Hi, we need a desktop disc autoloader. Our dealers sell to archives, studios and small publishers who copy 50 to 100 discs at a time, and today someone sits there feeding a PC by hand. They want to put in a stack, start the job and do something else. Good discs should come out at the front, and failed ones must land somewhere separate. I expect 3,000 a year.

It must take 100 discs for a long run, and 30 when it's closed up against dust. Discs are 120 mm across with a 15 mm hole, 16 g each, and anything from 1.1 to 1.5 mm thick. It must never feed two at once or scratch the recorded side. Handling may add 12 seconds a disc at most. It lives in a dry office on a 600 mm deep desk, including the place where finished discs land. Keep it within 220 mm wide and 240 mm high when closed, and under 3 kg, because dealers carry it to demos.

Use one ordinary half-height 5.25-inch SATA recorder: 146 x 41.3 mm, up to 170 deep, with M3 side holes 79.2 apart at 10 and 21.8 above its base. Dealers do our repairs and should be able to swap it with ordinary tools. One USB 2.0 cable goes to the PC. Power comes from an outside 12 V adapter, 36 W in use. Libraries will ask for a standard 3 x 7 mm lock slot. The dealer margin is steep, so it has to leave the factory at 190 euros or less, recorder and a five-year share of the tooling included.

# The design

**What a hundred discs ask for**

A hundred discs weigh 1.6 kg, so the feeder carries 15.7 N. Everything after it handles a single disc of 0.16 N. The hard job is separating the stack; the rest can be light.

At 1.25 mm a disc the stack is 125 mm high. Its underside has to lie 155 mm above the desk, as the layout below shows, so its top reaches 280 mm and can't fit under 240. The hopper therefore has short fixed posts, up to 202 mm, and three loose rods that reach 311 mm. The rods clip inside the lid when not in use.

**The recorder's own tray is the carrier**

A hopper beside the recorder needs 146 + 122 = 268 mm of width, against 220 allowed. A picker that reaches over a stack needs a long vertical axis, a swing and a gripper, each with its drive, which the cost aim doesn't leave room for.

So the stack stands directly over the open tray, and apart from one short lift off the tray a disc only goes down: from the feeder at 155 mm to the tray's seat at 115, then to a guide pivoted at 97, and out over a lip at 62. The tray's 133 mm stroke takes it into the recorder and back, and that drive comes with the recorder. The body is 390 mm long.

**One disc at a time, with no blade**

Discs 1.2 mm thick stack at 1.25, so no robust blade can enter between them. Sliding the bottom disc right out needs another 120 mm of length and drags its recorded side.

Instead, three wheels round the rim carry the stack on ledges that reach 2 mm under it. In one turn the two rear wheels push the bottom disc 2.3 mm forward, and ramps rise under the exposed rim of the next one. The front wheel then does the same the other way. Flights now hold the stack, the ledges turn away, and the disc falls 40 mm onto the tray. The pusher is 0.9 mm high, below the thinnest disc; the slot is 1.7 mm, above the thickest.

One 168-tooth ring gear couples the wheels, so they can't drift apart as three motors could. At a friction of 0.3 the stack drags with 0.3 × 15.7 N × 17.2 mm = 81 N mm. The rear ramps, rising 1.9 mm in 25° under 8.4 N, add 37 N mm, so the wheels need about 0.12 N m. A 5 mN m motor through 100:1, at about 32 % efficiency, gives 0.16 N m at one turn a second. The worm's 4.8° lead should hold the stack without a brake.

**Lifting the finished disc**

A hub gripper or suction cup would have to swing in between tray and stack, where the next disc falls. Two rim jaws can wait outside the disc's path. Their 0.3 mm stainless claws drop into the 1 mm gap between the disc and the wall of the tray's 122 mm seat.

The jaws sit 235 mm from the pivots of two arms that run outside the recorder. One gearmotor turns one cam, whose lobes spread the arms and whose ramps raise the yoke they pivot on. Of each 3 mm ramp, 2.5 mm acts about 45 mm from the yoke's pivot and lifts the jaws 13 mm; the rest is a gap, so that the tray and not the cam stops the sinking jaws. Using one cam for both motions saves a second motor and bridge driver.

A spring closes the jaws: 11 N at 25 mm from the pivot gives 1.2 N at 235 mm. At a friction of 0.3 the pair holds 0.7 N, against 0.16 N of disc. Spreading the arms asks the cam for 2 × 4.4 N × (5.4 + 0.15 × 12.7 mm) = 64 N mm; the motor is rated at 100.

**Front for good, underneath for failed**

When the tray shuts and the jaws open, the disc drops onto a level guide. A small geared stepper tips it 24° forward or 30° back. A disc at its edge asks 0.16 N × 50 mm = 8 N mm of the stepper's 30. Good discs slide down a 22° chute into a tub; failed ones pass through the floor and land between the legs, 43 mm below. At the disc's widest point the guide's runners touch only its outer 3 mm, or up to 4.5 on one side if it lies off centre, and the chute is a shallow V that carries the rim.

**A steel spine in a plastic skin**

A 1 mm steel case of this size has about 0.35 m² of sheet and weighs 2.7 kg before anything goes in. The shells are therefore 2.5 mm ABS. Accuracy comes from two folded 1 mm galvanised side plates, screwed to the recorder. They carry the yoke, the guide, the cam motor's bridge and the feeder. Pillars take a hand on the deck straight down to these plates, past the gears.

**Which process earns its tools**

At 3,000 a year, moulds pay for shells, gears, wheels and arms, whose shapes would be slow to cut. They need draft, even walls and as few slides as possible. Gears and wheels are acetal for low friction. The feeder's plate and cover are PC-ABS, for small, even shrinkage. Arms and yoke are glass-filled nylon for stiffness.

Press dies for five sheet-metal parts would not pay, so those are laser-cut and folded. The worm is turned from brass bar: it rubs at 3 m/s, too fast for plastic on plastic.

**Leads and sensors**

Every motor and sensor is fixed to the frame, so no lead crosses a joint. Four slotted switches watch the feed wheels, lift, right jaw and guide; three light beams watch the hopper, the tray and the lifted disc. Top leads pass two grommets in the bridge and drop behind the recorder. Side leads run in clips outside the plates. Eight plugs, no two alike, meet the main board under the recorder.

**Building and repairing it**

The feeder is built on its own plate, with its three wheels set on a jig's pins. Side plates, yoke and guide close round the recorder; arms, bridge and feeder follow. The recorder's screws are tightened last, in slots, with a gauge plug through the throat into the open tray. The chassis then drops into the lower shell, and deck, posts, upper shell and lid go on.

For a swap the upper shell has to come off, and the chassis lifts out again. Four screws free the recorder, which slides out to the rear.

**Against the brief**

- *100 discs, 30 closed:* the numbers are met by calculation for ordinary discs, and just missed for the thickest. Of ordinary discs at 1.25 mm each the rods guide about 123 and the posts 36. The thickest set the heights: 1.5 mm discs stack at about 1.55, so full loads reach 155 + 155 = 310 and 155 + 46.5 = 201.5 mm, under the rods' 311 and the posts' 202. But while a disc drops, the flights hold the rest 2.7 mm above the ledges, up to 157.7 + 99 × 1.55 = 311.2 and 157.7 + 29 × 1.55 = 202.7. The posts must grow by 2 mm, which raises the rods too. Rods to 297 and posts to 200 would guide only 90 and 28 of them. The 1.55 has yet to be measured on a real pile; above (313 − 157.7) / 99 = 1.57 even the raised rods fall short. The lid has room: with its 12 mm spigot a rod is 109 + 12 = 121 mm long, in 145. Closing up against dust is missed: the lid keeps dust off from above, but the exit and the opening in the floor have no doors. The exit needs a light flap and the floor's opening a closed bin under it. Still to be worked out are the flap's hinge and weight, and how the bin seals, fills and comes out between the legs. A test must show that a disc pushes the flap open without stalling, and that the recorder stays cool with only the floor's vents open.
- *One at a time, 1.1 to 1.5 mm:* to be tested on real discs. Sticky ones may ask for more than the rated 0.16 N m for a moment; the current limit allows 0.3.
- *No scratches:* to be tested. Contact is at or near the rim, but a full disc is recorded out to a radius of 58 mm, and the guide's runners reach in to 57, or 55.5 off centre. They must slope, so that only the rim's edge touches. A disc's tail can also rub the chute as it tips into the tub.
- *12 s handling:* met by calculation at about 9 s: four tray moves 5.3, feed 1, cam 1, guide 1.1, slide 0.5.
- *Good and failed apart:* met in layout. A disc stalls on the chute if friction exceeds tan 22° = 0.40, so this needs testing too.
- *Desk, width, height:* met, with 521 mm of 600 from the rear to the front of the mat, 195 mm of 220 and 213 mm of 240.
- *3 kg:* met, 2.7 kg.
- *Recorder and swap:* the holes are met, and so is the bay, for a recorder 170 mm deep with its bezel or 165 without. Ordinary tools are not quite enough, since centring needs the gauge plug, so this part is missed. Either the buyer agrees to a plug for every dealer, or the side plates need a stop that centres the recorder without one. A replacement must have a similar 122 mm tray seat, and its bezel and tray door have to come off first.
- *USB 2.0 and lock slot:* met, but only the case's 2.5 mm ABS holds the lock; a steel plate behind the slot must take the pull.
- *12 V, 36 W:* met. Recorder 25.5, feed motor 5.4, stepper 1.9, and about 2 W for sensors and losses make 35 W; feed and lift never run together. A feed motor at its 0.77 A limit would bring the sum to 39 W for a moment, but the wheels turn only over an open tray, when the recorder can't burn: 36 − 9.2 − 1.9 − 2 leaves it 22.9 W.
- *190 euros:* not costed. The recorder's tray as carrier, one motor for lift and grip, and laser-cut steel serve it.

Two weak spots remain. The tub holds about 35 discs below its rim, or 44 / 1.55 = 28 of the thickest, so a run of 100 needs emptying on the way. And the hopper's beam sees a disc's metal layer, so it misses a blank without one; a feeler must back it up.

A run of 100 left alone is missed. It needs a tub 125 mm deep, or 155 for the thickest discs, but with the machine raised to the full 240 mm its lip would lie at only 62 + 27 = 89. So we must ask the buyer: may it pause twice a run for emptying, three times with the thickest discs, or may it be taller?

The model that follows has no flap, bin or deeper tub, nor the taller posts, sloping runners, lock plate and feeler. The flap, the bin, these four changes, the pile's measurement, the other tests named above, the costing and the buyer's answers hold up its release.

design.py (build123d, millimetres) builds the pieces and their assembly, and ends with product, the parts list, where each made piece names the folder of its shop programs. Its other words: bodies: what moves as one, the first standing still; joins: how the copies of a body hold; joints: a tree, each at 0 in the pose drawn; after: joints that move first; stops: copies that meet at the end of a range; couples: gears, screws, belts and cables; followers: pushed along until they touch; springs: their two ends; cables: drawn only; order: each copy with the way it comes from, and how far; show: about six seconds of the product at work; beside: lies by the product; carries: the load of its use; yearly: how many are made in a year; spec: the ratings, loads, sizes and flows of such a product; turn: leaves its place by turning; drives: what moves each axis; tools: tool points with their payload. Part 1 of 4:

FILE: design.py
"""Desktop gravity-feed disc autoloader. x forward, z up, origin on the floor under the stack's axis."""

from functools import cache
from math import acos, atan, cos, degrees, pi, radians, sin, sqrt, tan

from build123d import *


# Mouldings and their screws
WALL, THIN, RIB = 2.5, 2.0, 1.4
DRAFT, LEAST_DRAFT = 1.5, 0.6
SHUT_OFF = 3  # the lean of an edge along which a mould's halves shut on each other
WALL_R, THIN_R = WALL / 2, THIN / 2  # inside corners between walls
BOSS_D, PILOT_D, CLEAR_D, LEAD_IN = 6.0, 2.3, 3.3, 0.4  # for 2.9 tapping screws
SIDES = (1, -1)

# Disc to ECMA-130
DISC_D, DISC_T, DISC_HOLE, DISC_PITCH = 120, 1.2, 15, 1.25
STACK_DISCS, PILE_DISCS = 80, 16

# Housing
REAR_X, SEAM_X, HALF_W, BASE_Z = -282, 75, 97.5, 43
FLOOR_Z = BASE_Z + WALL
FLANK_R, FLANK_Z, EDGE_R, SEAM_GAP = 600, 64, 4, 0.4
SHOULDER = (-125, 194, 1300)  # crest x, crest z, radius
CROWN = (-45, 213, 1130)  # shared by the hump and the shut lid
JOINT_REAR_Z, JOINT_FRONT_Z, JOINT_X, JOINT_R = 92.5, 72, -178, (330, 100)  # the S between the shells
HUMP_REAR_X, HUMP_HALF, HUMP_EDGE_R, CHEEK_X, CHEEK_R = -277, 75, 3, -126.2, 5
RECESS, NOTCH_X, NOTCH_HALF = 4, -150.5, 66
CHEEK_FLAT_X, CHEEK_FLAT = (-143, -130), 0.5  # room for the open lid's corners
BAND, BELLY_REAR_X, BELLY_HALF, BELLY_END_X, BELLY_DRAFT = 6, -264.5, 87, -50, 2
TOWERS = [(x, s * y) for x, y in ((-252.5, 66), (65, 75)) for s in SIDES]
TOWER_Z, TOWER_D = 164, 13
LOCATORS = (-215, -130, -35, 45)  # ribs that align the shells
REJECT_X, REJECT_HALF = (-118, -38), 63
VENT_X, VENT_SIZE, VENT_PITCH, VENTS = -205, (36, 3), 8, 9
BUMPERS = [(x, s * y) for x, y in ((-254, 79.5), (25, 30)) for s in SIDES]
BUMPER, BUMPER_SEAT = (9.5, 3.8), (5.1, 6.4, 1)
SPRUE_AT, SPRUE_PAD_D = (-140, 0), 7  # the sprue is cut off on this pad

# Fascia: for each height, x of its face at the distances FACE_Y from the middle
FACE_Y = (0, 30, 55, 75, 104)
FACE_ROWS = ((36, (87.5, 87, 86, 84.5, 80)), (72, (91, 90.5, 89, 87, 83.5)), (110, (98, 97, 94.5, 92, 90)), (145, (104.5, 103, 98.5, 95, 93.5)),
             (184, (109, 106.5, 100.5, 96, 94.5)))
EXIT_HALF, EXIT_Z, EXIT_HOOD_X = 67, 72, 83
FASCIA_SCREWS = [(s * y, z) for y, z in ((52, 166), (83, 110)) for s in SIDES]
FRAME_HALF = 78.5
LED_X, LED_Y, LED_D = 87, (-15, -5, 5, 15), 3
PANEL_X, PANEL_SIZE, PANEL_DEPTH = 91, (12.5, 52), 0.3

# Lid, as it lies when shut
HINGE_X, HINGE_Z, LID_OPEN = -133, 203.5, 103
LID_HALF, LID_CORNER_X, LID_FRONT_X, LID_CORNER_R, LID_GAP = 75, 60, 69, 10, 0.6
LID_REAR_X, TONGUE_X, LUG_T, LUG_R, SKIRT_T, SKIRT_DRAFT = -125.6, -149, 4.5, 4.5, 2.1, 1
BRIM, BRIM_R, BRIM_END_X, VISOR_X = 2.5, 2, -110, 81  # the top overhangs the skirt, swells into a visor in front, and runs out toward the hinge
HINGE_PIN, HINGE_PIN_Y, LUG_ROOT, LUG_PITCH, LUG_TAIL_X = (4, 24), 47, 3.6, 13, -147
TROUGH_X, TROUGH_Z = -144, 186  # the open lid's tongue stops in this trough of the deck
LID_PAD_X, LID_PAD_Y, LID_PAD_H = (44, 54), (71, 75), 0.5
PRONG_W, PRONG_Y, BUTTRESS_X = 7, (66.3, 68.5), -147
LID_SWING = 0.8  # more room in front, where the skirt swings out as it rises
CLIP_X, CLIP_Y, CLIP_W, CLIP_H, CLIP_T, CLIP_GRIP = (-116, -101.5, -87), (-3, 37), 9, 8, 1.2, 0.15
LABEL_X, LABEL_SIZE, LABEL_T, LABEL_GAP = -30, (60, 116), 0.2, 0.3
DECK_LABEL_X, DECK_LABEL_SIZE, DECK_LABEL_DEPTH = -107, (38, 110), 0.4

# Hopper
THROAT_R, THROAT_EDGE_R, COLLAR_Z = 64, 1.5, 169.3
SCOOP_AT, SCOOP_D, SCOOP_DRAFT = (-9, 50), 33, 23
POST_R, POST_ANGLES, POST_D, POST_TOP = 68, (60, 180, 300), 14, 202
PILLARS_X, DECK_RIB_X, DECK_RIB_Y, DECK_RIB_Z = (HINGE_X, -70, 35), (-146, 54), (74.4, 75.4), 172  # the deck bears on the side plates by these pillars
ROD_L, ROD_D, ROD_TIP_D, ROD_SLOT = 109, 12, 8.5, 5.2
SPIGOT_D, SPIGOT_L, SPIGOT_PLAY, SPIGOT_FLAT = 10, 12, 0.25, 3.8
CRUSH_D, CRUSH_ANGLE, CRUSH, POST_PEG = 1, 130, 0.04, (4.8, 2, 1.5)  # ribs that grip a rod; a peg's place, diameter and length

# Legs
LEG_X, LEG_Y, LEG_TURN, LEG_SPLAY, LEG_D, FOOT_D = (-228, 26), 75, 25, 16, 16.5, 9.5
LEG_L, LEG_HOLLOW, PAD_STEM = 42.5, 25, (5.7, 5)
WEB_REACH, WEB_DROP, WEB_T, WEB_R = 45, 33, 1.8, 65
KEY_X, KEY_L = 19, 6
SLIT_Y, SLIT_W, SLIT_L = 3, 1.2, 13

# Tub and mat
TUB_X, TUB_D, TUB_FOOT_D, TUB_H, TUB_WALL, TUB_SEAT = 154, 131, 127, 47, 1.2, (36, 3)
TUB_LUG, TUB_LUG_ANGLE, TUB_LUG_Z = (2.5, 10, 1.2), 42, 44
MAT_T, MAT_X, MAT_HALF, MAT_NOSE_X, MAT_BAY = 5, (25, 229), (94, 80), 239, (45, 54)
MAT_TUB_D, MAT_LEG_D = 137, 13

# Recorder: 5.25-inch bay to SFF-8551, bought bare, without its bezel and tray door
DRIVE_X, DRIVE_Z, DRIVE_L, DRIVE_HALF, DRIVE_H = -69, 82, 165, 73, 41.3
DRIVE_HOLES_X, DRIVE_HOLES_Z = (DRIVE_X - 47.4, DRIVE_X - 47.4 - 79.2), (DRIVE_Z + 10, DRIVE_Z + 21.8)
TRAY_STROKE, TRAY_HALF, TRAY_X, TRAY_Z, SEAT_Z, SEAT_D, SEAT_DRAFT = 133, 64, (-95, 66), (106.5, 118), 115, 122, 20
SATA_Y, SATA_Z, ADAPTER, SATA_TONGUE = 35, 88, (12, 43, 9), (5, 41, 4)  # the 22-pin SATA plug, and the USB adapter that sits on it

# Chassis
SHEET, BEND_R, FLANGE_W, NUT_HOLE = 1.0, 1.0, 14, 4.2
PLATE_Y, PLATE_X, PLATE_LOW_Z, PLATE_TOP_Z = DRIVE_HALF, (-242.5, 55), 53, 144
PLATE_OUT = PLATE_Y + SHEET
FLANGE_Y = 66.5
TOP_FLANGES, FEET_X, FOOT_W = ((-189, -66), (31, 55)), (-185, -10), 24
ARM_NOTCH, PIVOT_EAR_Z, JAW_NOTCH_Z = (-226, 128), 137, 112
DATUM_X, DATUM_PEG, DATUM_SLOT = -100, (4, 3), (5.1, 4.1)  # two pegs under the feeder set the side plates in step
DRIVE_SLOT = (7, 3.2)  # the drive is tightened last, with a gauge plug through the throat in its open tray
PLATE_WINDOWS = ((-219, 73, 28, 24), (-77, 76, 58, 32), (-156, 112, 58, 36), (-90, 117, 30, 30), (-219, 106, 28, 24))  # x, z, length, height
BUSH_BORE, BUSH_D, BUSH_L, BUSH_FLANGE, PUSH_RING = 4.05, 5.5, 4, (9.5, 0.75), 9
GROMMET_AT, GROMMET_HOLE, GROMMET_BORE, GROMMET_FLANGE, GROMMET_L = (-152, 64), 12.7, 9.5, (14.7, 1.6), 4.8
PIN_D, PRESS, TIGHT, RUN, END_PLAY = 4, 0.04, 0.1, 0.2, 0.5  # PRESS under a knurl, TIGHT on a flatted shaft

# Feeder, for discs 1.1 to 1.5 thick; its gears are greased
MODULE, BACKLASH = 0.8, 0.1
RING_TEETH, WHEEL_TEETH, IDLER_TEETH, PINION_TEETH, PINION_SHIFT, WORM_WHEEL_TEETH = 168, 20, 36, 12, 0.3, 60
WHEEL_R, WHEEL_ANGLES = MODULE * (RING_TEETH + WHEEL_TEETH) / 2, (0, 150, 210)
IDLER_X = -MODULE * (RING_TEETH + IDLER_TEETH) / 2
CLUSTER_X = IDLER_X - MODULE * ((IDLER_TEETH + PINION_TEETH) / 2 + PINION_SHIFT)
WORM_PITCH_D, WORM_L, WORM_HUB, WORM_ROOT_W, WORM_BORE, WORM_LEAD_IN, WORM_Z = 9.6, 13, (6.5, 3.5), 0.7, 2, 0.3, 161
WORM_CHAMFER = 2  # both ends, to below the root, so that the thread runs out without a feather edge
WORM_X, WORM_LEAD = CLUSTER_X - (MODULE * WORM_WHEEL_TEETH + WORM_PITCH_D) / 2, pi * MODULE
FEED_RATIO = WORM_WHEEL_TEETH * WHEEL_TEETH / PINION_TEETH
FEEDER_Z, WASHER_T, GEAR_W, HUB_D = PLATE_TOP_Z + WALL, 0.8, 4, 7.4
GEAR_Z = FEEDER_Z + WASHER_T
COVER_Z, FEED_PIN_Z, FEED_PIN_L, IDLER_PIN_L, IDLER_PIN_HEAD = 169, 140.5, 28, 16, (6, 1)
HUB_TOP_Z = COVER_Z - THIN - END_PLAY
NECK_DRAFT = 10  # of the hollow cone between the worm wheel and its pinion
THRUST_BOSS_H, GATE_POST_X, GATE_POST_D = 1, 10, 3  # a boss of the cover takes the worm wheel's upward thrust, and keeps the stub of its gate clear
DROP_R, RING_BORE_R, RING_PLAY, COVER_THROAT_R = 61.5, 63.2, 0.45, 63
PAD_PLAY, PAD_W, PAD_ANGLES = 0.15, 8, (*WHEEL_ANGLES, 180, 270)  # a pad of the spigot backs the slender ring at each mesh, and one takes its side load
STACK_Z, DRUM_R, LEDGE_W, SHELF_DROP = 155, 14.8, 2.4, 0.2  # the stack lies on the wheels' ledges
FLIGHT_R = DRUM_R + LEDGE_W
PUSHER_H, SLOT_H, FLIGHT_H, DRUM_H = 0.9, 1.7, 2.7, 4.2  # over the ledge: the pusher is lower than the thinnest disc, the slot higher than the thickest
DRUM_TOP, DRUM_BORE_R, DRUM_BORE_H = (12.8, 7.7), (10.6, 11.8), 5.3  # the drum's top is a cone that centres the sinking discs
LEDGE_TURN, DOWN_RAMP = (-35, 230), (300, 325)  # degrees that a wheel has turned from home when this part of it faces the stack
PUSHERS = {"rear": ((15, DRUM_R), (50, FLIGHT_R), (75, FLIGHT_R), (135, 12.8), (190, 12.8), (230, DRUM_R)),  # turn and radius
           "front": ((-5, DRUM_R), (35, 12.2), (90, 12.2), (155, FLIGHT_R), (180, FLIGHT_R), (215, DRUM_R))}
VANE_R, VANE_T, VANE_ARC, VANE_TOP_Z = 12.3, 0.8, (180, 275), 166
TIMING_AT, TIMING_D = (10.2, 95), 2  # a jig's pins through plate and wheels set all three at home
STACK_RIB_Z, SIDE_RIB_R, SIDE_RIB_Z = 158.2, 60.4, (159, 166)
FEEDER_REAR_X, FEEDER_HALF, FEEDER_NOSE, COVER_REAR_X = -143, 72.5, (94, 36), -113
HOOD_X, HOOD_Y, HOOD_Z = -140, (-26, 16.5), (153, 171)  # the cover's hood keeps the leads off the worm and its wheel
FEEDER_SCREWS = [(x, s * FLANGE_Y) for x in (-122, 45) for s in SIDES]
COVER_SCREWS = [(x, s * y) for x, y in ((68, 33), (-88, 62)) for s in SIDES]
FEED_MOTOR_Y, FEED_MOTOR, FEED_SHAFT, FEED_KNURL, MOTOR_HOLES, MOTOR_BOSS = 21, (24.4, 31), (2, 20), (2.08, 8), 17, (6.4, 1.7)
BRACKET_W, BRACKET_FOOT_Y, BRACKET_TOP_Z = 22, -5, 175
BRACKET_PEGS_Y, PEG = (0, 13.5), (3, 2.5)  # the first peg stands under the worm and sets its centre distance
BRACKET_SCREWS = [(WORM_X + s * 6, BRACKET_PEGS_Y[1]) for s in SIDES]

# Lifter; its cam is greased
YOKE_X, YOKE_Z, YOKE_TOP_Z, YOKE_LOW_Z, YOKE_REAR_X, YOKE_FRONT_X = -235, 129, 133, 126, -241, -200
ARM_Y, ARM_POST_D, ARM_HUB_D, ARM_HUB_H, PIVOT_BOSS_D, PIVOT_PIN_L = 56, 6.5, 11, 11, 8, 16
ARM_FLOAT = 1.45  # in its play an arm can tip up so far
REST_X, REST_Y, REST_D, REST_H = YOKE_FRONT_X - 2.5, 49, 4, 0.25  # each arm lies on a pad of the yoke, so that it hangs level in its hub's end play
ARM_PLAY, YOKE_PLAY = 0.35, {1: RUN, -1: 1}  # the left bush locates the yoke; the right one leaves it room to swell
CAM_X, CAM_Z, CAM_TRACK_Z, CAM_TOP_Z, CAM_HUB_Z = -165, 125.5, 128, 140.5, (134.6, 142.2)
CAM_BASE_R, CAM_GRIP_R, CAM_LOBE_R = 9.5, 10.5, 12.7  # the jaws meet the disc at CAM_GRIP_R; the cam falls on, by more than the arms' flex, play and warp
CAM_LOWER, CAM_CLOSE, CAM_RAISE, CAM_OPEN = (4, 36), (32, 85, 97), (100, 132), (142, 176)  # degrees of the cam from home, where the jaws are up and open
RAMP_R, RAMP_W, RAMP_RISE, NOSE_D, NOSE_GAP = 24, 3, 3, 3, 0.5  # NOSE_GAP: the tray, not the cam, stops the sinking jaws, even if it hangs 2.5 low
NUB_R, BEAM_Y, BEAM_W, BEAM_WALL = 4, 77, (11, 6), 1.8  # beside the side plate each arm is a tapering channel, open below
BEAM_RIBS_X, BEAM_TIP_W, JAW_PAD_X = (-205, -165, -130, -95, -60), 3, -48  # ahead of its last rib a flat shelf carries the jaw
ARM_OPEN = degrees((CAM_LOBE_R - CAM_GRIP_R) / (CAM_X - YOKE_X))
LIFT = degrees(atan((RAMP_RISE - NOSE_GAP) / (CAM_X - RAMP_R - RAMP_W / 2 - YOKE_X)))
SINK = degrees(atan(NOSE_GAP / (CAM_X - RAMP_R + RAMP_W / 2 - YOKE_X)))
JAW_T, JAW_Z, JAW_HALF, JAW_BACK_Y, JAW_EDGE_R = 0.3, 120, 13, 74, 62.5
CLAW_R, CLAW_W, CLAW_ANGLES = 60.05, 6, (65, 115)  # the claws fit between a disc and the wall of the tray's seat
BEAM_LOW_Z, JAW_PAD_T, JAW_BOSS_H, JAW_PEG = JAW_Z + JAW_T, 3, 7, (2.5, 1.5)
JAW_SCREWS, JAW_PEGS = ([(s * x, 70) for s in SIDES] for x in (5, 10.5))
UP_FLAG_X, OPEN_FLAG_X, OPEN_FLAG_Y, FLAG_TOP_Z = -192, -180, (32, 49.2), 139
GRIP_X, GRIP_Y, GRIP_Z, RETURN_Z = -210, 39, 139, 151
GRIP_SPRING, RETURN_SPRING = (5.5, 0.8, 60, 58), (5, 0.5, 32, 24)  # outside, wire, coils, free length
BRIDGE_X, BRIDGE_Z, BRIDGE_LIP_Z = (-203, -146), PLATE_TOP_Z + SHEET, 156
LOOM_Z, LOOM_Y, LOOM_EAR = 166, (0, 19), 11  # the top leads pass an ear of the lip
HOOK_HOLE = (RETURN_Z + 2, 2)  # height and diameter, for the return spring
BRIDGE_SCREWS = [(x, s * FLANGE_Y) for x in (-180, -158) for s in SIDES]
TAG_R, TAG_L = 9, 3  # the motors' solder tags
LIFT_MOTOR, LIFT_SHAFT, LIFT_FLAT, LIFT_FLAT_L, LIFT_BOSS = (25, 42), (4, 12), 3.5, 8.5, (7, 2.5)

# Guide and exit
GUIDE_Z, GUIDE_X, GUIDE_HALF, GUIDE_TOP, RAIL_H, RUNNER = 97, (-52, 50), 63.5, 3, 3.5, (4.5, 0.8)
ACCEPT, REJECT, GUIDE_FLAG_X, PEG_R, PEG_D, GUIDE_END = 24, 30, 28, 24, 4, 71.6
STEPPER, STEPPER_OFFSET, STEPPER_EARS, STEPPER_SHAFT, STEPPER_FLATS = (24, 19), 8, 31, (5, 10), (3, 6)  # 24BYJ48
LIP_X, LIP_Z, CHUTE_X, CHUTE_HALF, CHUTE_T, SILL_Z = 79, 62, 50, 65, 2.2, 54
CHUTE_FLAT, CHUTE_FLANK, CHUTE_RAIL = 38, 10, (62.5, 2.8)  # a shallow V, on which the disc rides by its rim
CHUTE_SLOPE = 22  # flatter than the tipped guide, so that the disc steps down onto it
CHUTE_SCREWS = [(62, s * 40) for s in SIDES]

# Sensors, boards and rear sockets
SLOT_HEAD, SLOT_GAP, SENSOR_TAB, SENSOR_SCREW_X, RIVET_HOLE = (12.3, 6.4, 7.6), 3.2, 3.2, 9.5, 3.2  # OPB890P slotted switch
BEAM_BODY, BEAM_LENS, LENS_HOLE = (-5, 15, 10, 8), (3, 2), 4  # 3 mm break-beam module, 20 x 10 x 8
HOPPER_X, HOPPER_Y, HOPPER_BOSS_L = -42, 61, 7  # the hopper's beam runs aslant through the bottom disc's metal layer, to a receiver in its shade
HOPPER_BEAM = {1: (COVER_Z - THIN - BEAM_BODY[2] / 2, 180), -1: (COVER_Z - THIN - BEAM_BODY[1], 90)}  # z and way to the screw; the cover keeps both from turning
HOPPER_SLIT_W, HOPPER_SLIT_Z = 3.6, {1: 164, -1: 160}
LEVEL_SENSOR, TRAY_BEAM = (GUIDE_FLAG_X, GUIDE_Z, 180), (48, 112, -90)  # x, z, way to the screw
BEAMS = {1: [(37, 121, 90), TRAY_BEAM], -1: [(37, 137.5, 0), TRAY_BEAM]}  # the first runs aslant, and the lifted disc breaks it
BOARD_X, BOARD_HALF, BOARD_Z, BOARD_T = (-261.5, -161.5), 55, 52, 1.6
BOARD_SCREWS = [(x, s * 50) for x in (-256.5, -166.5) for s in SIDES]
USB_Y, USB_SIZE, JACK_Y, JACK_SIZE, SOCKET_X = 21, (16.2, 12, 11), 38, (14.4, 9, 11), -265
SWITCH_AT, SWITCH_CUT, LOCK_AT, LOCK_SLOT = (30, 75), (19.2, 12.9), (-8, 77), (7, 3)
LED_BOARD_X, LED_BOARD_HALF, LED_BOARD_SCREWS = (77, 93), 34, [(86, s * 22) for s in SIDES]
LED_SOCKET_AT, CABLE_CLIPS_X, CABLE_CLIP_Z = (85, 30), (-114.5, -38), 61
CABLE_CLIP, CORNER_CLIP_AT, HOOD_CLIP_AT, HOOD_CLIP_TURN = (10, 12, 5.5), (-104, 66), (-126, 0), 150
SHAFT_X = -251.5  # behind the drive and the yoke the board lies open from above
HEADERS = {  # kind, place and turn; no two plugs are alike. The last three are plugged before the chassis goes in
    "Stepper": ("XH5", SHAFT_X, -42, 0), "Right side": ("PH6", SHAFT_X, -30, 0), "Left side": ("PHD10", SHAFT_X, -18, 0), "Lifter": ("PHD12", SHAFT_X, -6, 0),
    "Feeder": ("PHD16", SHAFT_X, 6, 0), "Drive data": ("PH5", -218, 20, 90), "Drive power": ("XH4", -218, 46, 90), "Switch": ("VH2", -240, 36, 90),
}
HEADER_SIZES = {"PH5": (11.9, 4.5, 8), "PH6": (13.9, 4.5, 8), "PHD10": (11.9, 5, 8), "PHD12": (13.9, 5, 8), "PHD16": (17.9, 5, 8), "VH2": (7.9, 8.5, 16.5),
                "XH4": (12.4, 5.8, 9.8), "XH5": (14.9, 5.8, 9.8), "SH5": (7, 4.2, 2.9)}


def slope(angle):
    return tan(radians(angle))


def polar(radius, angle, about=(0, 0)):
    return (about[0] + radius * cos(radians(angle)), about[1] + radius * sin(radians(angle)))


def height(arc, x):
    """z of a long top curve at x."""
    return arc[1] - arc[2] + sqrt(arc[2] ** 2 - (x - arc[0]) ** 2)


def under(arc, drop=0.0):
    """All that lies under a long top curve, lowered by drop."""
    return Solid.make_cylinder(arc[2] - drop, 300, Plane((arc[0], -150, arc[1] - arc[2]), (0, 0, -1), (0, 1, 0)))


def flank(side, inset=0.0):
    """All that lies inside one barrelled flank."""
    return Solid.make_cylinder(FLANK_R - inset, 500, Plane((-330, side * (HALF_W - FLANK_R), FLANK_Z), (0, -side, 0), (1, 0, 0)))


def block(x0, x1, y0, y1, z0, z1):
    (x0, x1), (y0, y1), (z0, z1) = sorted((x0, x1)), sorted((y0, y1)), sorted((z0, z1))
    return Solid.make_box(x1 - x0, y1 - y0, z1 - z0, Plane((x0, y0, z0)))


def post(at, root, tip, d, draft=LEAST_DRAFT, on=Plane.XY):
    """A round boss or core pin square to a plane: d across at its tip, growing toward its root."""
    place, length = Plane(on.from_local_coords((*at, tip)), on.x_dir, on.z_dir * (1 if root > tip else -1)), abs(root - tip)
    return Solid.make_cone(d / 2, d / 2 + length * slope(draft), length, place) if draft else Solid.make_cylinder(d / 2, length, place)


def bore(at, mouth, end, d, on=Plane.XY, lead=LEAD_IN):
    """A straight hole with a lead-in chamfer at its mouth."""
    return post(at, mouth, end, d, 0, on).fuse(post(at, mouth, mouth + (lead if end > mouth else -lead), d, 45, on))


def pilot(at, mouth, end, on=Plane.XY):
    """A deep hole for a tapping screw, narrowing inward."""
    return post(at, mouth, end, PILOT_D + 0.1 - 2 * abs(end - mouth) * slope(LEAST_DRAFT),
                on=on).fuse(post(at, mouth, mouth + (LEAD_IN if end > mouth else -LEAD_IN), PILOT_D, 45, on))


def rib(x0, x1, y0, y1, root, tip, draft=LEAST_DRAFT):
    """An upright rib or pocket with these sizes at its tip, growing toward its root."""
    (x0, x1), (y0, y1), more = sorted((x0, x1)), sorted((y0, y1)), abs(root - tip) * slope(draft)
    return tapered([(x0, y0), (x1, y0), (x1, y1), (x0, y1)], tip,
                   [(x0 - more, y0 - more), (x1 + more, y0 - more), (x1 + more, y1 + more), (x0 - more, y1 + more)], root)


def tapered(first, z0, second, z1):
    """Flat faces between two polygons whose sides are parallel."""
    a, b = [(*p, z0) for p in first], [(*p, z1) for p in second]
    loops = [a, b, *([a[k - 1], a[k], b[k], b[k - 1]] for k in range(len(a)))]
    solid = Solid(Shell([Face(Wire.make_polygon(loop)) for loop in loops]))
    return solid if solid.volume > 0 else Solid(solid.wrapped.Complemented())


def drawn(sketch, z0, z1, draft=0.0):
    """A plan outline at z0, carried to z1 and narrowing on the way by draft."""
    with BuildPart() as part:
        with BuildSketch(Plane.XY.offset(z0) if z1 > z0 else Plane((0, 0, z0), (1, 0, 0), (0, 0, -1))):
            add(sketch if z1 > z0 else sketch.mirror(Plane.XZ))
        extrude(amount=abs(z1 - z0), taper=draft)
    return part.part


def outline(points, radius=0.0, both_sides=False):
    """A polygon with rounded corners; both_sides completes it about the x axis."""
    points = [*points, *((x, -y) for x, y in reversed(points) if y)] if both_sides else list(points)
    area = sum(a[0] * b[1] - a[1] * b[0] for a, b in zip(points, points[1:] + points[:1]))
    with BuildSketch() as sketch:
        Polygon(*(points if area > 0 else points[::-1]), align=None)
        if radius:
            fillet(sketch.vertices(), radius)
    return sketch.sketch


def across(sketch, y0, y1):
    """A side view (x, z), carried from y0 to y1."""
    with BuildPart() as part:
        with BuildSketch(Plane.XZ.offset(-max(y0, y1))):
            add(sketch)
        extrude(amount=abs(y1 - y0))
    return part.part


def turned(points):
    """A half section (radius, z), revolved about z."""
    with BuildPart() as part:
        with BuildSketch(Plane.XZ):
            add(outline(points))
        revolve(axis=Axis.Z)
    return part.part


def swung(origin, axis, angle):
    """The placement that turns about an axis through origin."""
    return Location(origin) * Location((0, 0, 0), axis, angle) * Location(origin).inverse()


def facing(origin, z_dir, x_dir=None):
    return Plane(origin=origin, x_dir=x_dir, z_dir=z_dir).location


def on_plate(side, x, z, way, y=PLATE_OUT):
    """A place on the outside of a side plate, or of a wall parallel to it."""
    return facing((x, side * y, z), (0, side, 0), (cos(radians(way)), 0, sin(radians(way))))


def peg(at, root, tip, d):
    """A short locating peg with a lead-in."""
    neck = tip + (LEAD_IN if root > tip else -LEAD_IN)
    return post(at, root, neck, d, 0).fuse(post(at, neck, tip, d - 2 * LEAD_IN, 45))


def ring(inner, outer, root, tip, draft=LEAST_DRAFT):
    """A round wall with these radii at its tip, thickening toward its root."""
    more = abs(root - tip) * slope(draft)
    return turned([(inner, tip), (outer, tip), (outer + more, root), (inner - more, root)])


ALONG_Y = Plane((0, 0, 0), (0, 0, 1), (0, 1, 0))  # places on it are (z, x)
POSTS = [polar(POST_R, a) for a in POST_ANGLES]
WHEELS = [polar(WHEEL_R, a) for a in WHEEL_ANGLES]
FEED_PINS = [*WHEELS, (CLUSTER_X, 0)]
LEG_PLACES = [Location((x, s * LEG_Y, BASE_Z), (0, 0, -s * turn)) for x, turn in zip(LEG_X, (LEG_TURN, 180 - LEG_TURN)) for s in SIDES]
SPLAYED = Location((0, 0, 0), (0, LEG_SPLAY, 0))
LEG_SEAT = WALL + 1.3
HOME_SENSOR = Location((*polar(VANE_R, WHEEL_ANGLES[2], WHEELS[2]), COVER_Z), (0, 0, WHEEL_ANGLES[2]))
HOPPER_SENSORS = [on_plate(s, HOPPER_X, *HOPPER_BEAM[s], HOPPER_Y) for s in SIDES]  # sender, receiver
HOPPER_SCREWS = {s: polar(SENSOR_SCREW_X, way, (HOPPER_X, z)) for s, (z, way) in HOPPER_BEAM.items()}
LIFT_SENSORS = [Location((*at, BRIDGE_Z)) for at in ((UP_FLAG_X, 0), (OPEN_FLAG_X, -OPEN_FLAG_Y[1] - 0.8))]
AT_SCREW = Location((SENSOR_SCREW_X, 0, 0))
BEAM_SENSORS, GUIDE_SENSOR = [on_plate(s, *beam) for s in SIDES for beam in BEAMS[s]], on_plate(1, *LEVEL_SENSOR)
PILLARS = [(x, s * FLANGE_Y) for x in PILLARS_X for s in SIDES]
DECK_LEGS = PILLARS[:4]
LID_PLACE = swung((HINGE_X, 0, HINGE_Z), (0, 1, 0), -LID_OPEN)
STEPPER_SCREWS = [(s * STEPPER_EARS / 2, GUIDE_Z - STEPPER_OFFSET) for s in SIDES]


# Housing


@cache
def below_joint(drop=0.0):
    """All that lies under the S-shaped joint between the shells, lowered by drop."""
    turn = degrees(acos(1 - (JOINT_REAR_Z - JOINT_FRONT_Z) / sum(JOINT_R)))
    high, low = JOINT_REAR_Z - drop, JOINT_FRONT_Z - drop
    middle = polar(JOINT_R[0], 90 - turn, (JOINT_X, high - JOINT_R[0]))
    end = (JOINT_X + sum(JOINT_R) * sin(radians(turn)), low)
    with BuildSketch() as side:
        with BuildLine():
            Polyline(end, (200, low), (200, -50), (-400, -50), (-400, high), (JOINT_X, high))
            RadiusArc((JOINT_X, high), middle, JOINT_R[0])
            RadiusArc(middle, end, -JOINT_R[1])
        make_face()
    return across(side.sketch, -200, 200)


def lid_plan(grow, rear_x):
    """The lid's outline with its bowed front, grown all round."""
    half, corner = LID_HALF + grow, LID_CORNER_X + grow
    with BuildSketch() as plan:
        with BuildLine():
            Polyline((corner, half), (rear_x, half), (rear_x, -half), (corner, -half))
            ThreePointArc((corner, -half), (LID_FRONT_X + grow, 0), (corner, half))
        make_face()
        fillet(plan.vertices().group_by(Axis.X)[-1], LID_CORNER_R + grow)
    return plan.sketch


@cache
def hull(inset):
    """The upper shell as a solid, inset from its skin; an inset one runs out at the front."""
    top, front = CROWN[1] + 5, SEAM_X + inset
    rear = lambda z: REAR_X + inset + (z - JOINT_REAR_Z) * slope(1)
    with BuildPart() as body:
        add(across(outline([(rear(FLANK_Z), FLANK_Z), (front, FLANK_Z), (front, top), (rear(top), top)]), -120, 120))
        for limit in (under(SHOULDER, inset), flank(1, inset), flank(-1, inset)):
            add(limit, mode=Mode.INTERSECT)
        fillet([e for e in body.edges() if e.center().Z > FLANK_Z + 1 and e.center().X < front - 1], EDGE_R - inset)
        add(hump(inset))
    return body.part


def hump(inset):
    low, high = SHOULDER[1] - 20, CROWN[1] + 5
    half = HUMP_HALF - inset - (high - SHOULDER[1]) * slope(DRAFT)
    front = CHEEK_X - inset - (high - HINGE_Z) * slope(DRAFT)
    with BuildPart() as body:
        add(rib(HUMP_REAR_X + inset + 1, front, -half, half, low, high, DRAFT))
        add(under(CROWN, inset), mode=Mode.INTERSECT)
        fillet(body.edges().filter_by(Axis.Y).sort_by(Axis.Z)[-1], CHEEK_R - inset)
        fillet([e for e in body.edges() if e.center().Z > low + 1 and (abs(e.center().Y) > 1 or e.center().X < HUMP_REAR_X + 10)], HUMP_EDGE_R - inset)
    return body.part


@cache
def lid_well(grow):
    """The recess that the lid shuts into, with the notch for its tongue."""
    low, high = COVER_Z - 4, CROWN[1] + 5
    shrink = (SHOULDER[1] - low) * slope(1)
    with BuildPart() as well:
        add(Location((LID_SWING, 0, 0)) * drawn(lid_plan(LID_GAP + grow - shrink + 0.4, CHEEK_X + 0.9 - LID_SWING - grow + shrink), low, high, -1))
        add(rib(NOTCH_X - grow + shrink, CHEEK_X + 20, -NOTCH_HALF - grow + shrink, NOTCH_HALF + grow - shrink, high, low, 1))
    return well.part


@cache
def upper_room(inset):
    with BuildPart() as room:
        add(hull(inset))
        add(lid_well(inset * THIN / WALL) - under(SHOULDER, RECESS * inset / WALL), mode=Mode.SUBTRACT)
        fillet(room.edges().sort_by_distance((NOTCH_X - THIN, 0, CROWN[1]))[0], WALL_R)
    return room.part


def hinge_slots():
    """Half bearings in the cheeks, open downward for the deck's prongs"""
    low, half = SHOULDER[1] - RECESS - 2, PRONG_W / 2 + 0.2
    mouth = half + (HINGE_Z - low) * slope(SHUT_OFF)
    with BuildSketch() as side:
        add(outline([(HINGE_X - mouth, low), (HINGE_X + mouth, low), (HINGE_X + half, HINGE_Z), (HINGE_X - half, HINGE_Z)]))
        with Locations((HINGE_X, HINGE_Z)):
            Circle((HINGE_PIN[0] + RUN) / 2)
    return [across(side.sketch, s * (NOTCH_HALF - THIN), s * (HINGE_PIN_Y + HINGE_PIN[1] + END_PLAY)) for s in SIDES]


@cache
def make_upper_shell():
    with BuildPart() as inside:
        for at in TOWERS:
            add(post(at, CROWN[1], TOWER_Z, BOSS_D))
        for y, z in FASCIA_SCREWS:  # lugs and side ribs that carry the fascia
            y0, y1, tip = (y - 5, y + 5, z - 5) if abs(y) < FRAME_HALF else (FRAME_HALF * y / abs(y), 1.2 * y, z - 8)
            add(rib(SEAM_X - RIB, SEAM_X + 3, y0, y1, CROWN[1], tip))
        for s in SIDES:  # saddles over the hinge pins
            add(rib(HINGE_X - 1.1, HINGE_X + 1.1, s * (NOTCH_HALF + 1), s * (HUMP_HALF - 2), CROWN[1], HINGE_Z + 1.6))
        add(hull(0), mode=Mode.INTERSECT)
    with BuildPart() as shell:
        add(hull(0))
        fillet(shell.edges().sort_by_distance((CHEEK_X, 0, SHOULDER[1]))[0], WALL_R)  # runs on all round the hump's foot
        add([lid_well(0), below_joint(), upper_room(WALL)], mode=Mode.SUBTRACT)
        add(inside.part)
        add([*hinge_slots(), rib(*CHEEK_FLAT_X, -HUMP_HALF, HUMP_HALF, CROWN[1], HINGE_Z, DRAFT) - under(CROWN, CHEEK_FLAT)], mode=Mode.SUBTRACT)
        for x, y in TOWERS:
            add(pilot((x, y), TOWER_Z, height(SHOULDER if x > 0 else CROWN, x) - WALL - 1), mode=Mode.SUBTRACT)
        add([post(at, SEAM_X + 1, SEAM_X - 4, CLEAR_D, 0, Plane.YZ) for at in FASCIA_SCREWS], mode=Mode.SUBTRACT)
    return shell.part


@cache
def base(inset, floor_r=0.0, step_r=0.0):
    """The lower shell as a solid: a band under the joint, and a belly that steps in toward the rear. floor_r rounds its bottom and front corners, step_r the
    corner under the band."""
    low, high = BASE_Z + inset, JOINT_REAR_Z + 10
    lean = (JOINT_REAR_Z - low) * slope(1)
    half, rear = HALF_W - 0.3 - inset - lean, REAR_X + inset + lean
    belly_half, front = BELLY_HALF - inset, SEAM_X - inset - lean
    with BuildPart() as band:
        add(rib(rear, front, -half, half, high, low, 1))
        fillet(band.edges().filter_by(lambda e: e.length < 70).group_by(Axis.X)[0], EDGE_R - inset)
        if floor_r:
            fillet([e for e in band.edges() if e.center().Z < low + 1 or e.center().X > front - 1 and e.center().Z < high - 1], floor_r)
    with BuildPart() as belly:
        flare = (half - belly_half) / (BELLY_END_X - BELLY_REAR_X)
        add(drawn(outline([(BELLY_REAR_X + inset, belly_half), (120, belly_half + flare * (120 - BELLY_REAR_X))], 3.5 - inset + floor_r, True), low, high, -BELLY_DRAFT))
        if floor_r:
            fillet(belly.edges().group_by(Axis.Z)[0], floor_r)
    with BuildPart() as step:
        add(below_joint(BAND - inset))
        add(belly.part, mode=Mode.SUBTRACT)
        if step_r:
            fillet(step.edges().sort_by_distance((BELLY_REAR_X, 0, high))[0], step_r)  # runs on all round the belly
    with BuildPart() as body:
        add(band.part)
        add(step.part, mode=Mode.SUBTRACT)
    return body.part


def tower(at, inset=0.0):
    """A hollow column that takes a screw from below"""
    return post(at, BASE_Z - inset + (inset == 0), TOWER_Z - inset * WALL / THIN, TOWER_D - 2 * inset, 0.95)


def chute_notch():
    return rib(SEAM_X - 2 * THIN, SEAM_X, -CHUTE_HALF, CHUTE_HALF, JOINT_FRONT_Z + 1, SILL_Z, SHUT_OFF)


def rear_windows():
    """USB B socket, 5.5 x 2.1 jack, rocker switch and 3 x 7 lock slot"""
    top = BOARD_Z + BOARD_T
    cuts = [((USB_Y, top + USB_SIZE[2] / 2), (USB_SIZE[1] + 1, USB_SIZE[2] + 1)), ((JACK_Y, top + JACK_SIZE[2] / 2), (JACK_SIZE[1] + 1, JACK_SIZE[2] + 1)),
            (SWITCH_AT, SWITCH_CUT), (LOCK_AT, LOCK_SLOT)]
    return [block(BELLY_REAR_X - 6, BELLY_REAR_X + WALL + 1, y - w / 2, y + w / 2, z - h / 2, z + h / 2) for (y, z), (w, h) in cuts]


@cache
def make_lower_shell():
    with BuildPart() as seat:  # square to the leg's screw
        add(post((LEG_SEAT * slope(LEG_SPLAY), 0), 1, 7, 7.5))
        split(bisect_by=Plane(SPLAYED * Location((0, 0, LEG_SEAT / cos(radians(LEG_SPLAY))))), keep=Keep.BOTTOM)
    with BuildPart() as locators:
        for x in LOCATORS:
            joint = JOINT_REAR_Z if x < JOINT_X / 2 else JOINT_FRONT_Z
            edge = HALF_W - WALL - 0.3 - (joint + 4 - FLANK_Z) ** 2 / (2 * FLANK_R)
            for s in SIDES:
                add(rib(x - 0.5, x + 0.5, s * (edge - 3), s * edge, BASE_Z, joint + 4))
                add(rib(x - 0.5, x + 0.5, s * min(edge - 3, BELLY_HALF + (x - BELLY_REAR_X) / 25 - 5), s * HALF_W, BASE_Z, joint - 5))
        add(base(WALL / 2), mode=Mode.INTERSECT)
    with BuildPart() as shell:
        add(base(0, step_r=WALL_R))
        add(below_joint(), mode=Mode.INTERSECT)
        add([base(WALL, WALL_R), chute_notch()], mode=Mode.SUBTRACT)
        add([locators.part, *(tower(at) for at in TOWERS), *(place * seat.part for place in LEG_PLACES)])
        add([post(at, BASE_Z + 1, BOARD_Z, BOSS_D) for at in BOARD_SCREWS])
        add([Location(at) * ring(*BUMPER_SEAT[:2], BASE_Z, BASE_Z - BUMPER_SEAT[2], DRAFT) for at in BUMPERS])
        add(post(SPRUE_AT, BASE_Z, BASE_Z - BUMPER_SEAT[2], SPRUE_PAD_D, 30))
        add([tower(at, THIN) for at in TOWERS], mode=Mode.SUBTRACT)
        add([post(at, TOWER_Z - 4, TOWER_Z, CLEAR_D, 0) for at in TOWERS], mode=Mode.SUBTRACT)
        add([bore(at, BOARD_Z, BASE_Z, PILOT_D) for at in BOARD_SCREWS], mode=Mode.SUBTRACT)
        with BuildSketch(Plane.XY.offset(BASE_Z)):
            add(outline([(x, REJECT_HALF) for x in REJECT_X], 5, True))
            with Locations((VENT_X, 0)):
                with GridLocations(0, VENT_PITCH, 1, VENTS):
                    SlotOverall(*VENT_SIZE)
            with Locations(*CHUTE_SCREWS, *((x, s * FLANGE_Y) for x in FEET_X for s in SIDES)):
                Circle(CLEAR_D / 2)
            with Locations(*(Location((0, 0, -BASE_Z)) * place for place in LEG_PLACES)):
                with Locations((0.6, 0)):
                    SlotOverall(4.6, CLEAR_D)
                with Locations((KEY_X / cos(radians(LEG_SPLAY)) + 0.3, 0)):
                    Rectangle(KEY_L + 1.6, WEB_T + 0.3)
        extrude(amount=6, mode=Mode.SUBTRACT)
        add(rear_windows(), mode=Mode.SUBTRACT)
    return shell.part


@cache
def nose(inset):
    """The fascia as a solid, inset from its skin; an inset one runs out at the rear."""
    rear = SEAM_X + SEAM_GAP - inset
    with BuildPart() as body:
        for z, row in FACE_ROWS:
            half = [(x - inset, y) for x, y in zip(row, FACE_Y)]
            with BuildSketch(Plane.XY.offset(z)):
                with BuildLine():
                    face = Spline(*((x, -y) for x, y in half[:0:-1]), *half)
                    Polyline(face @ 1, (SEAM_X - 10, FACE_Y[-1]), (SEAM_X - 10, -FACE_Y[-1]), face @ 0)
                make_face()
        loft()
        add(across(outline([(rear, BASE_Z + inset), (rear + 50, BASE_Z + inset + 50 * slope(1)), (rear + 50, 200), (rear, 200)]), -120, 120),
            mode=Mode.INTERSECT)
        add(under(SHOULDER, inset), mode=Mode.INTERSECT)
        for s in SIDES:
            add(swung((SEAM_X, s * HALF_W, 0), (0, 0, 1), -s * DRAFT) * flank(s, inset), mode=Mode.INTERSECT)
        fillet([e for e in body.edges() if e.center().X > rear + 1 and e.center().Z > BASE_Z + 8], EDGE_R - inset)
    return body.part


def exit_cut(grow):
    """The exit, widening toward the front."""
    with BuildPart() as cut:
        with BuildSketch(Plane.YZ.offset(SEAM_X - 5)):
            with Locations((0, EXIT_Z - 25)):
                RectangleRounded(2 * (EXIT_HALF + grow) - 0.8, 49.4 + 2 * grow, 1.5 + grow)
        extrude(amount=45, taper=-DRAFT)
    return cut.part


def hood_notch():
    """Head room for the disc behind the exit"""
    return Plane.YZ.location * rib(-EXIT_HALF + 3, EXIT_HALF - 3, EXIT_Z - 1, EXIT_Z + 5, SEAM_X - 5, EXIT_HOOD_X, SHUT_OFF)


def panel_cuts():
    """The oval status panel and its four LED windows."""
    with BuildPart() as panel:
        with BuildSketch(Plane.XY.offset(COVER_Z)):
            with Locations((PANEL_X, 0)):
                Ellipse(*PANEL_SIZE)
        extrude(amount=20)
        add(under(SHOULDER, PANEL_DEPTH), mode=Mode.SUBTRACT)
    return [panel.part, *(post((LED_X, y), COVER_Z + 20, height(SHOULDER, LED_X) - WALL - 1, LED_D, 0) for y in LED_Y)]


@cache
def make_fascia():
    with BuildPart() as bosses:
        add([post(at, FACE_ROWS[-1][1][0], SEAM_X, BOSS_D, on=Plane.YZ) for at in FASCIA_SCREWS])
        add(nose(WALL / 2), mode=Mode.INTERSECT)
    with BuildPart() as room:
        add(nose(WALL))
        add(exit_cut(WALL), mode=Mode.SUBTRACT)
        fillet([e for e in room.faces().sort_by(SortBy.AREA)[-2:].sort_by(Axis.X)[-1].edges() if e.center().Z < EXIT_Z + 2 * WALL], WALL_R)
    with BuildPart() as fascia:
        add(nose(0))
        add(room.part, mode=Mode.SUBTRACT)
        add([exit_cut(0), hood_notch()], mode=Mode.SUBTRACT)
        add(bosses.part)
        add([pilot((y, z), SEAM_X, SEAM_X + (23 if abs(y) < FRAME_HALF else 13), Plane.YZ) for y, z in FASCIA_SCREWS], mode=Mode.SUBTRACT)
        add(panel_cuts(), mode=Mode.SUBTRACT)
    return fascia.part


@cache
def throat(grow):
    """The deck's opening with its two finger scoops."""
    low, high = COLLAR_Z - (grow == 0), SHOULDER[1]
    with BuildPart() as hole:
        add(post((0, 0), high, low, 2 * (THROAT_R + grow) - 0.8, DRAFT))
        add([post((SCOOP_AT[0], s * SCOOP_AT[1]), high, low, SCOOP_D + 2.4 * grow, SCOOP_DRAFT) for s in SIDES])
    return hole.part


DECK_LABEL_PLANE = Plane((DECK_LABEL_X, 0, height(SHOULDER, DECK_LABEL_X) - RECESS - DECK_LABEL_DEPTH), (1, 0, (SHOULDER[0] - DECK_LABEL_X) / SHOULDER[2]),
                         ((DECK_LABEL_X - SHOULDER[0]) / SHOULDER[2], 0, 1))
TONGUE_STOP_X = (LID_PLACE * Location((TONGUE_X, 0, height(CROWN, TONGUE_X) - WALL))).position.X


def label_seat(size, z0, z1):
    return block(-size[0] / 2 - LABEL_GAP, size[0] / 2 + LABEL_GAP, -size[1] / 2 - LABEL_GAP, size[1] / 2 + LABEL_GAP, z0, z1)


def trough(grow):
    """The open lid's tongue bears on its front wall over the whole width"""
    with BuildPart() as hollow:
        add(rib(TROUGH_X - grow, TONGUE_STOP_X + grow, -NOTCH_HALF - 0.1 - grow, NOTCH_HALF + 0.1 + grow, SHOULDER[1], TROUGH_Z - grow))
        fillet(hollow.edges().filter_by(Axis.Y).group_by(Axis.Z)[0], THIN_R)
    return hollow.part


@cache
def make_deck():
    top, rear = SHOULDER[1], NOTCH_X - THIN - 0.4
    root, tip, front = top - RECESS - 1, HINGE_Z - 0.1, HINGE_X + PRONG_W / 2
    buttress = across(outline([(BUTTRESS_X, root), (front + 1, root), (front + 1, tip), (front - PRONG_W - 1.5, tip)]), -HALF_W, HALF_W)
    with BuildPart() as prongs:  # lower halves of the lid's bearings, each braced inside its cheek
        for s in SIDES:
            add(rib(front - PRONG_W, front, s * PRONG_Y[0], s * (PRONG_Y[1] + 0.2), root, tip))
            add(buttress & rib(BUTTRESS_X, front, s * PRONG_Y[1], s * (PRONG_Y[1] + THIN), root, tip))
        add(post((HINGE_Z, HINGE_X), -HALF_W, HALF_W, HINGE_PIN[0] + RUN, 0, ALONG_Y), mode=Mode.SUBTRACT)
    with BuildPart() as pads:  # the shut lid rests on these
        add([block(*LID_PAD_X, s * LID_PAD_Y[0], s * LID_PAD_Y[1], COLLAR_Z, top) for s in SIDES])
        add(under(SHOULDER, RECESS - LID_PAD_H) - under(SHOULDER, RECESS + 1), mode=Mode.INTERSECT)
    with BuildPart() as collar:
        add(throat(THIN))
        fillet(collar.edges().filter_by(GeomType.BSPLINE), THIN)  # where the scoops leave it
    with BuildPart() as deck:
        add(drawn(lid_plan(LID_GAP + THIN + 0.5, rear), top, COLLAR_Z, 1))
        add(under(SHOULDER, RECESS + THIN), mode=Mode.SUBTRACT)
        add([collar.part, trough(THIN)])
        fillet([e for hole in deck.faces().filter_by(GeomType.CYLINDER)[0].inner_wires() for e in hole.edges()], THIN_R)
        add([*(post(at, top, COVER_Z, POST_D + 1 + 2 * RIB, 1) for at in POSTS), *(post(at, top, COVER_Z, 7) for at in DECK_LEGS)])
        add([rib(*DECK_RIB_X, s * DECK_RIB_Y[0], s * DECK_RIB_Y[1], top, DECK_RIB_Z) for s in SIDES])  # under the lid's skirt
        add(under(SHOULDER, RECESS), mode=Mode.INTERSECT)
        add(drawn(lid_plan(LID_GAP + THIN + 0.6, rear - 1), top, COVER_Z - 1, 1), mode=Mode.INTERSECT)
        add(throat(0), mode=Mode.SUBTRACT)
        fillet(deck.faces().sort_by(SortBy.AREA)[-2:].sort_by(Axis.Z)[-1].inner_wires()[0].edges(), THROAT_EDGE_R)
        add([trough(0), *(post(at, top, COVER_Z + THIN, POST_D + 1, 1) for at in POSTS)], mode=Mode.SUBTRACT)
        add([post(at, COVER_Z, COVER_Z + THIN, CLEAR_D, 0) for at in POSTS], mode=Mode.SUBTRACT)
        add([post(polar(POST_R + POST_PEG[0], a), COVER_Z, COVER_Z + THIN, POST_PEG[1] + RUN, 0) for a in POST_ANGLES], mode=Mode.SUBTRACT)
        add([post((x, y), COVER_Z, (TROUGH_Z if x == HINGE_X else height(SHOULDER, x) - RECESS) - THIN, 4) for x, y in DECK_LEGS], mode=Mode.SUBTRACT)
        add(DECK_LABEL_PLANE.location * label_seat(DECK_LABEL_SIZE, 0, 1), mode=Mode.SUBTRACT)
        add([prongs.part, pads.part])
    return deck.part


def skirt(grow, draft):
    """The lid's outline, grown so much at the deck's crest, and narrowing upward by draft."""
    low = COLLAR_Z + draft
    return drawn(lid_plan(grow + (SHOULDER[1] - RECESS - low) * slope(draft), TONGUE_X - 20 - draft), low, CROWN[1] + 5, draft)


@cache
def lid_room(grow):
    """The room inside the lid, grown into its walls."""
    with BuildPart() as room:
        add(skirt(grow - SKIRT_T, SKIRT_DRAFT))
        add(under(CROWN, WALL - grow), mode=Mode.INTERSECT)
        fillet([e for e in room.edges() if e.center().Z > HINGE_Z - 3 and e.center().X > TONGUE_X], WALL_R + grow)
    return room.part


LABEL_PLANE = Plane((LABEL_X, 0, height(CROWN, LABEL_X) - WALL - 0.6), (1, 0, -(LABEL_X - CROWN[0]) / CROWN[2]), (-(LABEL_X - CROWN[0]) / CROWN[2], 0, -1))
LUG_Y = (NOTCH_HALF - 0.3 - LUG_T, NOTCH_HALF - 0.3)

def cheek_notches():
    """The lid's rear corners give way to the cheeks, and its skirt slants away from them."""
    top, low = HINGE_Z - LUG_R - 0.2, SHOULDER[1] - RECESS - 2
    slant = across(outline([(LID_REAR_X - 1, top), (LID_REAR_X - 0.2, top), (LID_REAR_X + 2.4, low), (LID_REAR_X - 1, low)]), -HALF_W, HALF_W)
    return [slant, *(rib(TONGUE_X - 20, LID_REAR_X - 0.4, s * (LUG_Y[1] + 0.3), s * HALF_W, COLLAR_Z, CROWN[1] + 2) for s in SIDES)]


def rod_clip(x, y, side):
    """A springy blade with a lead-in; each rod's channel presses over two pairs of them."""
    face, tip = x + side * (ROD_SLOT / 2 + CLIP_GRIP), height(CROWN, x) - WALL - CLIP_H
    lead = outline([(face - side * 0.5, tip - 0.1), (face + side * 0.3, tip - 0.1), (face + side * 0.3, tip + 1.8)])
    return rib(face - side * CLIP_T, face, y - CLIP_W / 2, y + CLIP_W / 2, CROWN[1] + 2, tip) - across(lead, y - CLIP_W, y + CLIP_W)


@cache
def make_lid():
    top = CROWN[1] + 2
    side = [(LID_CORNER_X + BRIM, LID_HALF + BRIM), (BRIM_END_X, LID_HALF + BRIM), (TONGUE_X, LID_HALF - 2)]
    with BuildPart() as roof:
        with BuildSketch(Plane.XY.offset(COLLAR_Z)) as plan:
            with BuildLine():
                Polyline(*side, *((x, -y) for x, y in side[::-1]))
                ThreePointArc((side[0][0], -side[0][1]), (VISOR_X, 0), side[0])
            make_face()
            fillet(plan.vertices().group_by(Axis.X)[-1], LID_CORNER_R + BRIM)
        extrude(amount=top - COLLAR_Z)
        add(under(CROWN), mode=Mode.INTERSECT)
        fillet([e for e in roof.edges() if e.center().Z > height(CROWN, e.center().X) - 1 and e.center().X > TONGUE_X + 1], BRIM_R)
    with BuildPart() as under_brim:
        add(block(TONGUE_X - 10, VISOR_X + 10, -HALF_W, HALF_W, COLLAR_Z, top) & under(CROWN, WALL))
        add(skirt(0, -SKIRT_DRAFT), mode=Mode.SUBTRACT)
        fillet(under_brim.edges().sort_by_distance((LID_FRONT_X, 0, top))[0], WALL_R)  # runs on along both sides
    with BuildSketch() as lug:
        add(outline([(LUG_TAIL_X, top), (LUG_TAIL_X, HINGE_Z + 2.5), (LUG_TAIL_X + 2, HINGE_Z + 0.5), polar(LUG_R, 245, (HINGE_X, HINGE_Z)),
                     (HINGE_X, HINGE_Z - LUG_R), (LID_REAR_X + LUG_ROOT, HINGE_Z - LUG_R), (LID_REAR_X + LUG_ROOT, top)]))
        with Locations((HINGE_X, HINGE_Z)):
            Circle(LUG_R)
    with BuildPart() as inside:
        for s in SIDES:
            for inward in (0, LUG_PITCH):
                y0, y1 = s * (LUG_Y[0] + 0.2 - inward), s * (LUG_Y[1] - 0.15 - inward)
                add(across(lug.sketch, 0, s * HALF_W) & rib(TONGUE_X, LID_REAR_X + LUG_ROOT, y0, y1, top, HINGE_Z - LUG_R))
            add(rib(LID_REAR_X + 0.3, LID_REAR_X + LUG_ROOT, s * (LUG_Y[0] + 0.2), s * HALF_W, top, SHOULDER[1] - 10))
            add([rod_clip(x, y, s) for x in CLIP_X for y in CLIP_Y])
        add(LABEL_PLANE.location * label_seat(LABEL_SIZE, -1.5, 0))
        add(lid_room(SKIRT_T / 2), mode=Mode.INTERSECT)
    with BuildPart() as lid:
        add(roof.part)
        add([under_brim.part, lid_room(0)], mode=Mode.SUBTRACT)
        add(inside.part & roof.part)
        add([*cheek_notches(), under(SHOULDER, RECESS - LID_PAD_H)], mode=Mode.SUBTRACT)
        add([post((HINGE_Z, HINGE_X), s * HINGE_PIN_Y, s * NOTCH_HALF, HINGE_PIN[0] - PRESS, 0, ALONG_Y) for s in SIDES], mode=Mode.SUBTRACT)
    return lid.part


def label(size):
    with BuildPart() as film:
        with BuildSketch():
            RectangleRounded(*size, 1)
        extrude(amount=LABEL_T)
    return film.part


@cache
def make_label():
    return label(LABEL_SIZE)


@cache
def make_deck_label():
    return label(DECK_LABEL_SIZE)


POST_H = POST_TOP - COVER_Z - THIN


def beyond_flat(top):
    """All outside the flat that clocks a rod, from the height top down"""
    return across(outline([(SPIGOT_FLAT, top), (POST_D, top), (POST_D, top - POST_H), (SPIGOT_FLAT - POST_H * slope(LEAST_DRAFT), top - POST_H)]), -POST_D, POST_D)


@cache
def make_guide_post():
    """+x points away from the stack. Two crush ribs press the rod's flat against the socket's"""
    taper, crest = (POST_H - THIN) * slope(LEAST_DRAFT), SPIGOT_D / 2 - CRUSH
    with BuildPart() as crush:
        with BuildSketch(Plane.XY.offset(THIN)):
            with Locations((crest - taper + CRUSH_D / 2, 0)):
                Circle(CRUSH_D / 2)
        extrude(amount=POST_H - THIN, dir=(taper, 0, POST_H - THIN))
    with BuildPart() as socket:
        add(post((0, 0), POST_H, THIN, SPIGOT_D + SPIGOT_PLAY - 2 * taper))
        add([beyond_flat(POST_H), *(Location((0, 0, 0), s * CRUSH_ANGLE) * crush.part for s in SIDES)], mode=Mode.SUBTRACT)
    with BuildPart() as guide:
        add(post((0, 0), 0, POST_H, POST_D))
        fillet(guide.edges().sort_by(Axis.Z)[-1], (POST_D - ROD_D) / 2)
        add(peg((POST_PEG[0], 0), 0, -POST_PEG[2], POST_PEG[1]))
        add([socket.part, post((0, 0), 0, THIN, CLEAR_D, 0), post((0, 0), POST_H, POST_H - 2 * LEAD_IN, SPIGOT_D - 0.6, 45)], mode=Mode.SUBTRACT)
    return guide.part


@cache
def make_extension_rod():
    """A tapered channel, open toward +x; its round back guides the discs."""
    spigot, neck = SPIGOT_D / 2, SPIGOT_D / 2 - SPIGOT_L * slope(LEAST_DRAFT)
    with BuildPart() as rod:
        add(turned([(0, -SPIGOT_L - 0.3), (neck - 0.6, -SPIGOT_L), (neck, 0.6 - SPIGOT_L), (spigot, 0), (ROD_D / 2, 0.1), (ROD_TIP_D / 2, ROD_L - 0.6),
                    (ROD_TIP_D / 2 - 0.6, ROD_L), (0, ROD_L + 0.3)]))
        for z0, z1, floor in ((THIN - SPIGOT_L, -1, 1.6), (1.5, ROD_L / 2 - 1, 2.6), (ROD_L / 2 + 1, ROD_L - THIN, 1.6)):
            add(Plane.YZ.location * rib(-ROD_SLOT / 2 + 0.1, ROD_SLOT / 2 - 0.1, z0, z1, ROD_D, -floor), mode=Mode.SUBTRACT)
        add(beyond_flat(0), mode=Mode.SUBTRACT)
    return rod.part


def leg_cone(inset=0.0):
    return post((0, 0), 15, -LEG_L, FOOT_D - 2 * inset, degrees(atan((LEG_D - FOOT_D) / 2 / LEG_L)))


def leg_slits():
    return [rib(-LEG_D, -BOSS_D / 2 - 1, s * SLIT_Y - SLIT_W / 2, s * SLIT_Y + SLIT_W / 2, 5, -SLIT_L) for s in SIDES]


LEG_TOP = Plane(SPLAYED.inverse())


@cache
def make_leg():
    """Built along its own axis, with the gusset toward +x."""
    reach = polar(WEB_REACH, LEG_SPLAY)
    with BuildSketch() as web:
        with BuildLine():
            Polyline((reach[0], reach[1] - 0.8), (reach[0], reach[1] + 1), (0, reach[1] + 1), (0, -WEB_DROP), (FOOT_D / 2, -WEB_DROP))
            RadiusArc((FOOT_D / 2, -WEB_DROP), (reach[0], reach[1] - 0.8), WEB_R)
        make_face()
    with BuildPart() as leg:
        add([leg_cone(), across(web.sketch, -5, 5) & rib(0, 50, -WEB_T / 2, WEB_T / 2, 15, -WEB_DROP)])
        add(leg_cone(THIN) & block(-20, 20, -20, 20, -LEG_HOLLOW, 20), mode=Mode.SUBTRACT)
        add(leg_slits(), mode=Mode.SUBTRACT)
        add(post((0, 0), -LEG_HOLLOW - 1, 2, BOSS_D - 0.6))
        split(bisect_by=LEG_TOP, keep=Keep.BOTTOM)
        key = KEY_X * slope(LEG_SPLAY)
        add(across(outline([(KEY_X + u * KEY_L / 2, key + u * KEY_L / 2 * slope(LEG_SPLAY) + v) for u, v in ((-1, -1), (1, -1), (1, 2.2), (-1, 2.2))]),
                   -WEB_T / 2, WEB_T / 2))
        add([pilot((0, 0), 1, 1 - LEG_HOLLOW), post((0, 0), -LEG_L, -LEG_HOLLOW - THIN, PAD_STEM[0] - 0.8)], mode=Mode.SUBTRACT)
    return leg.part
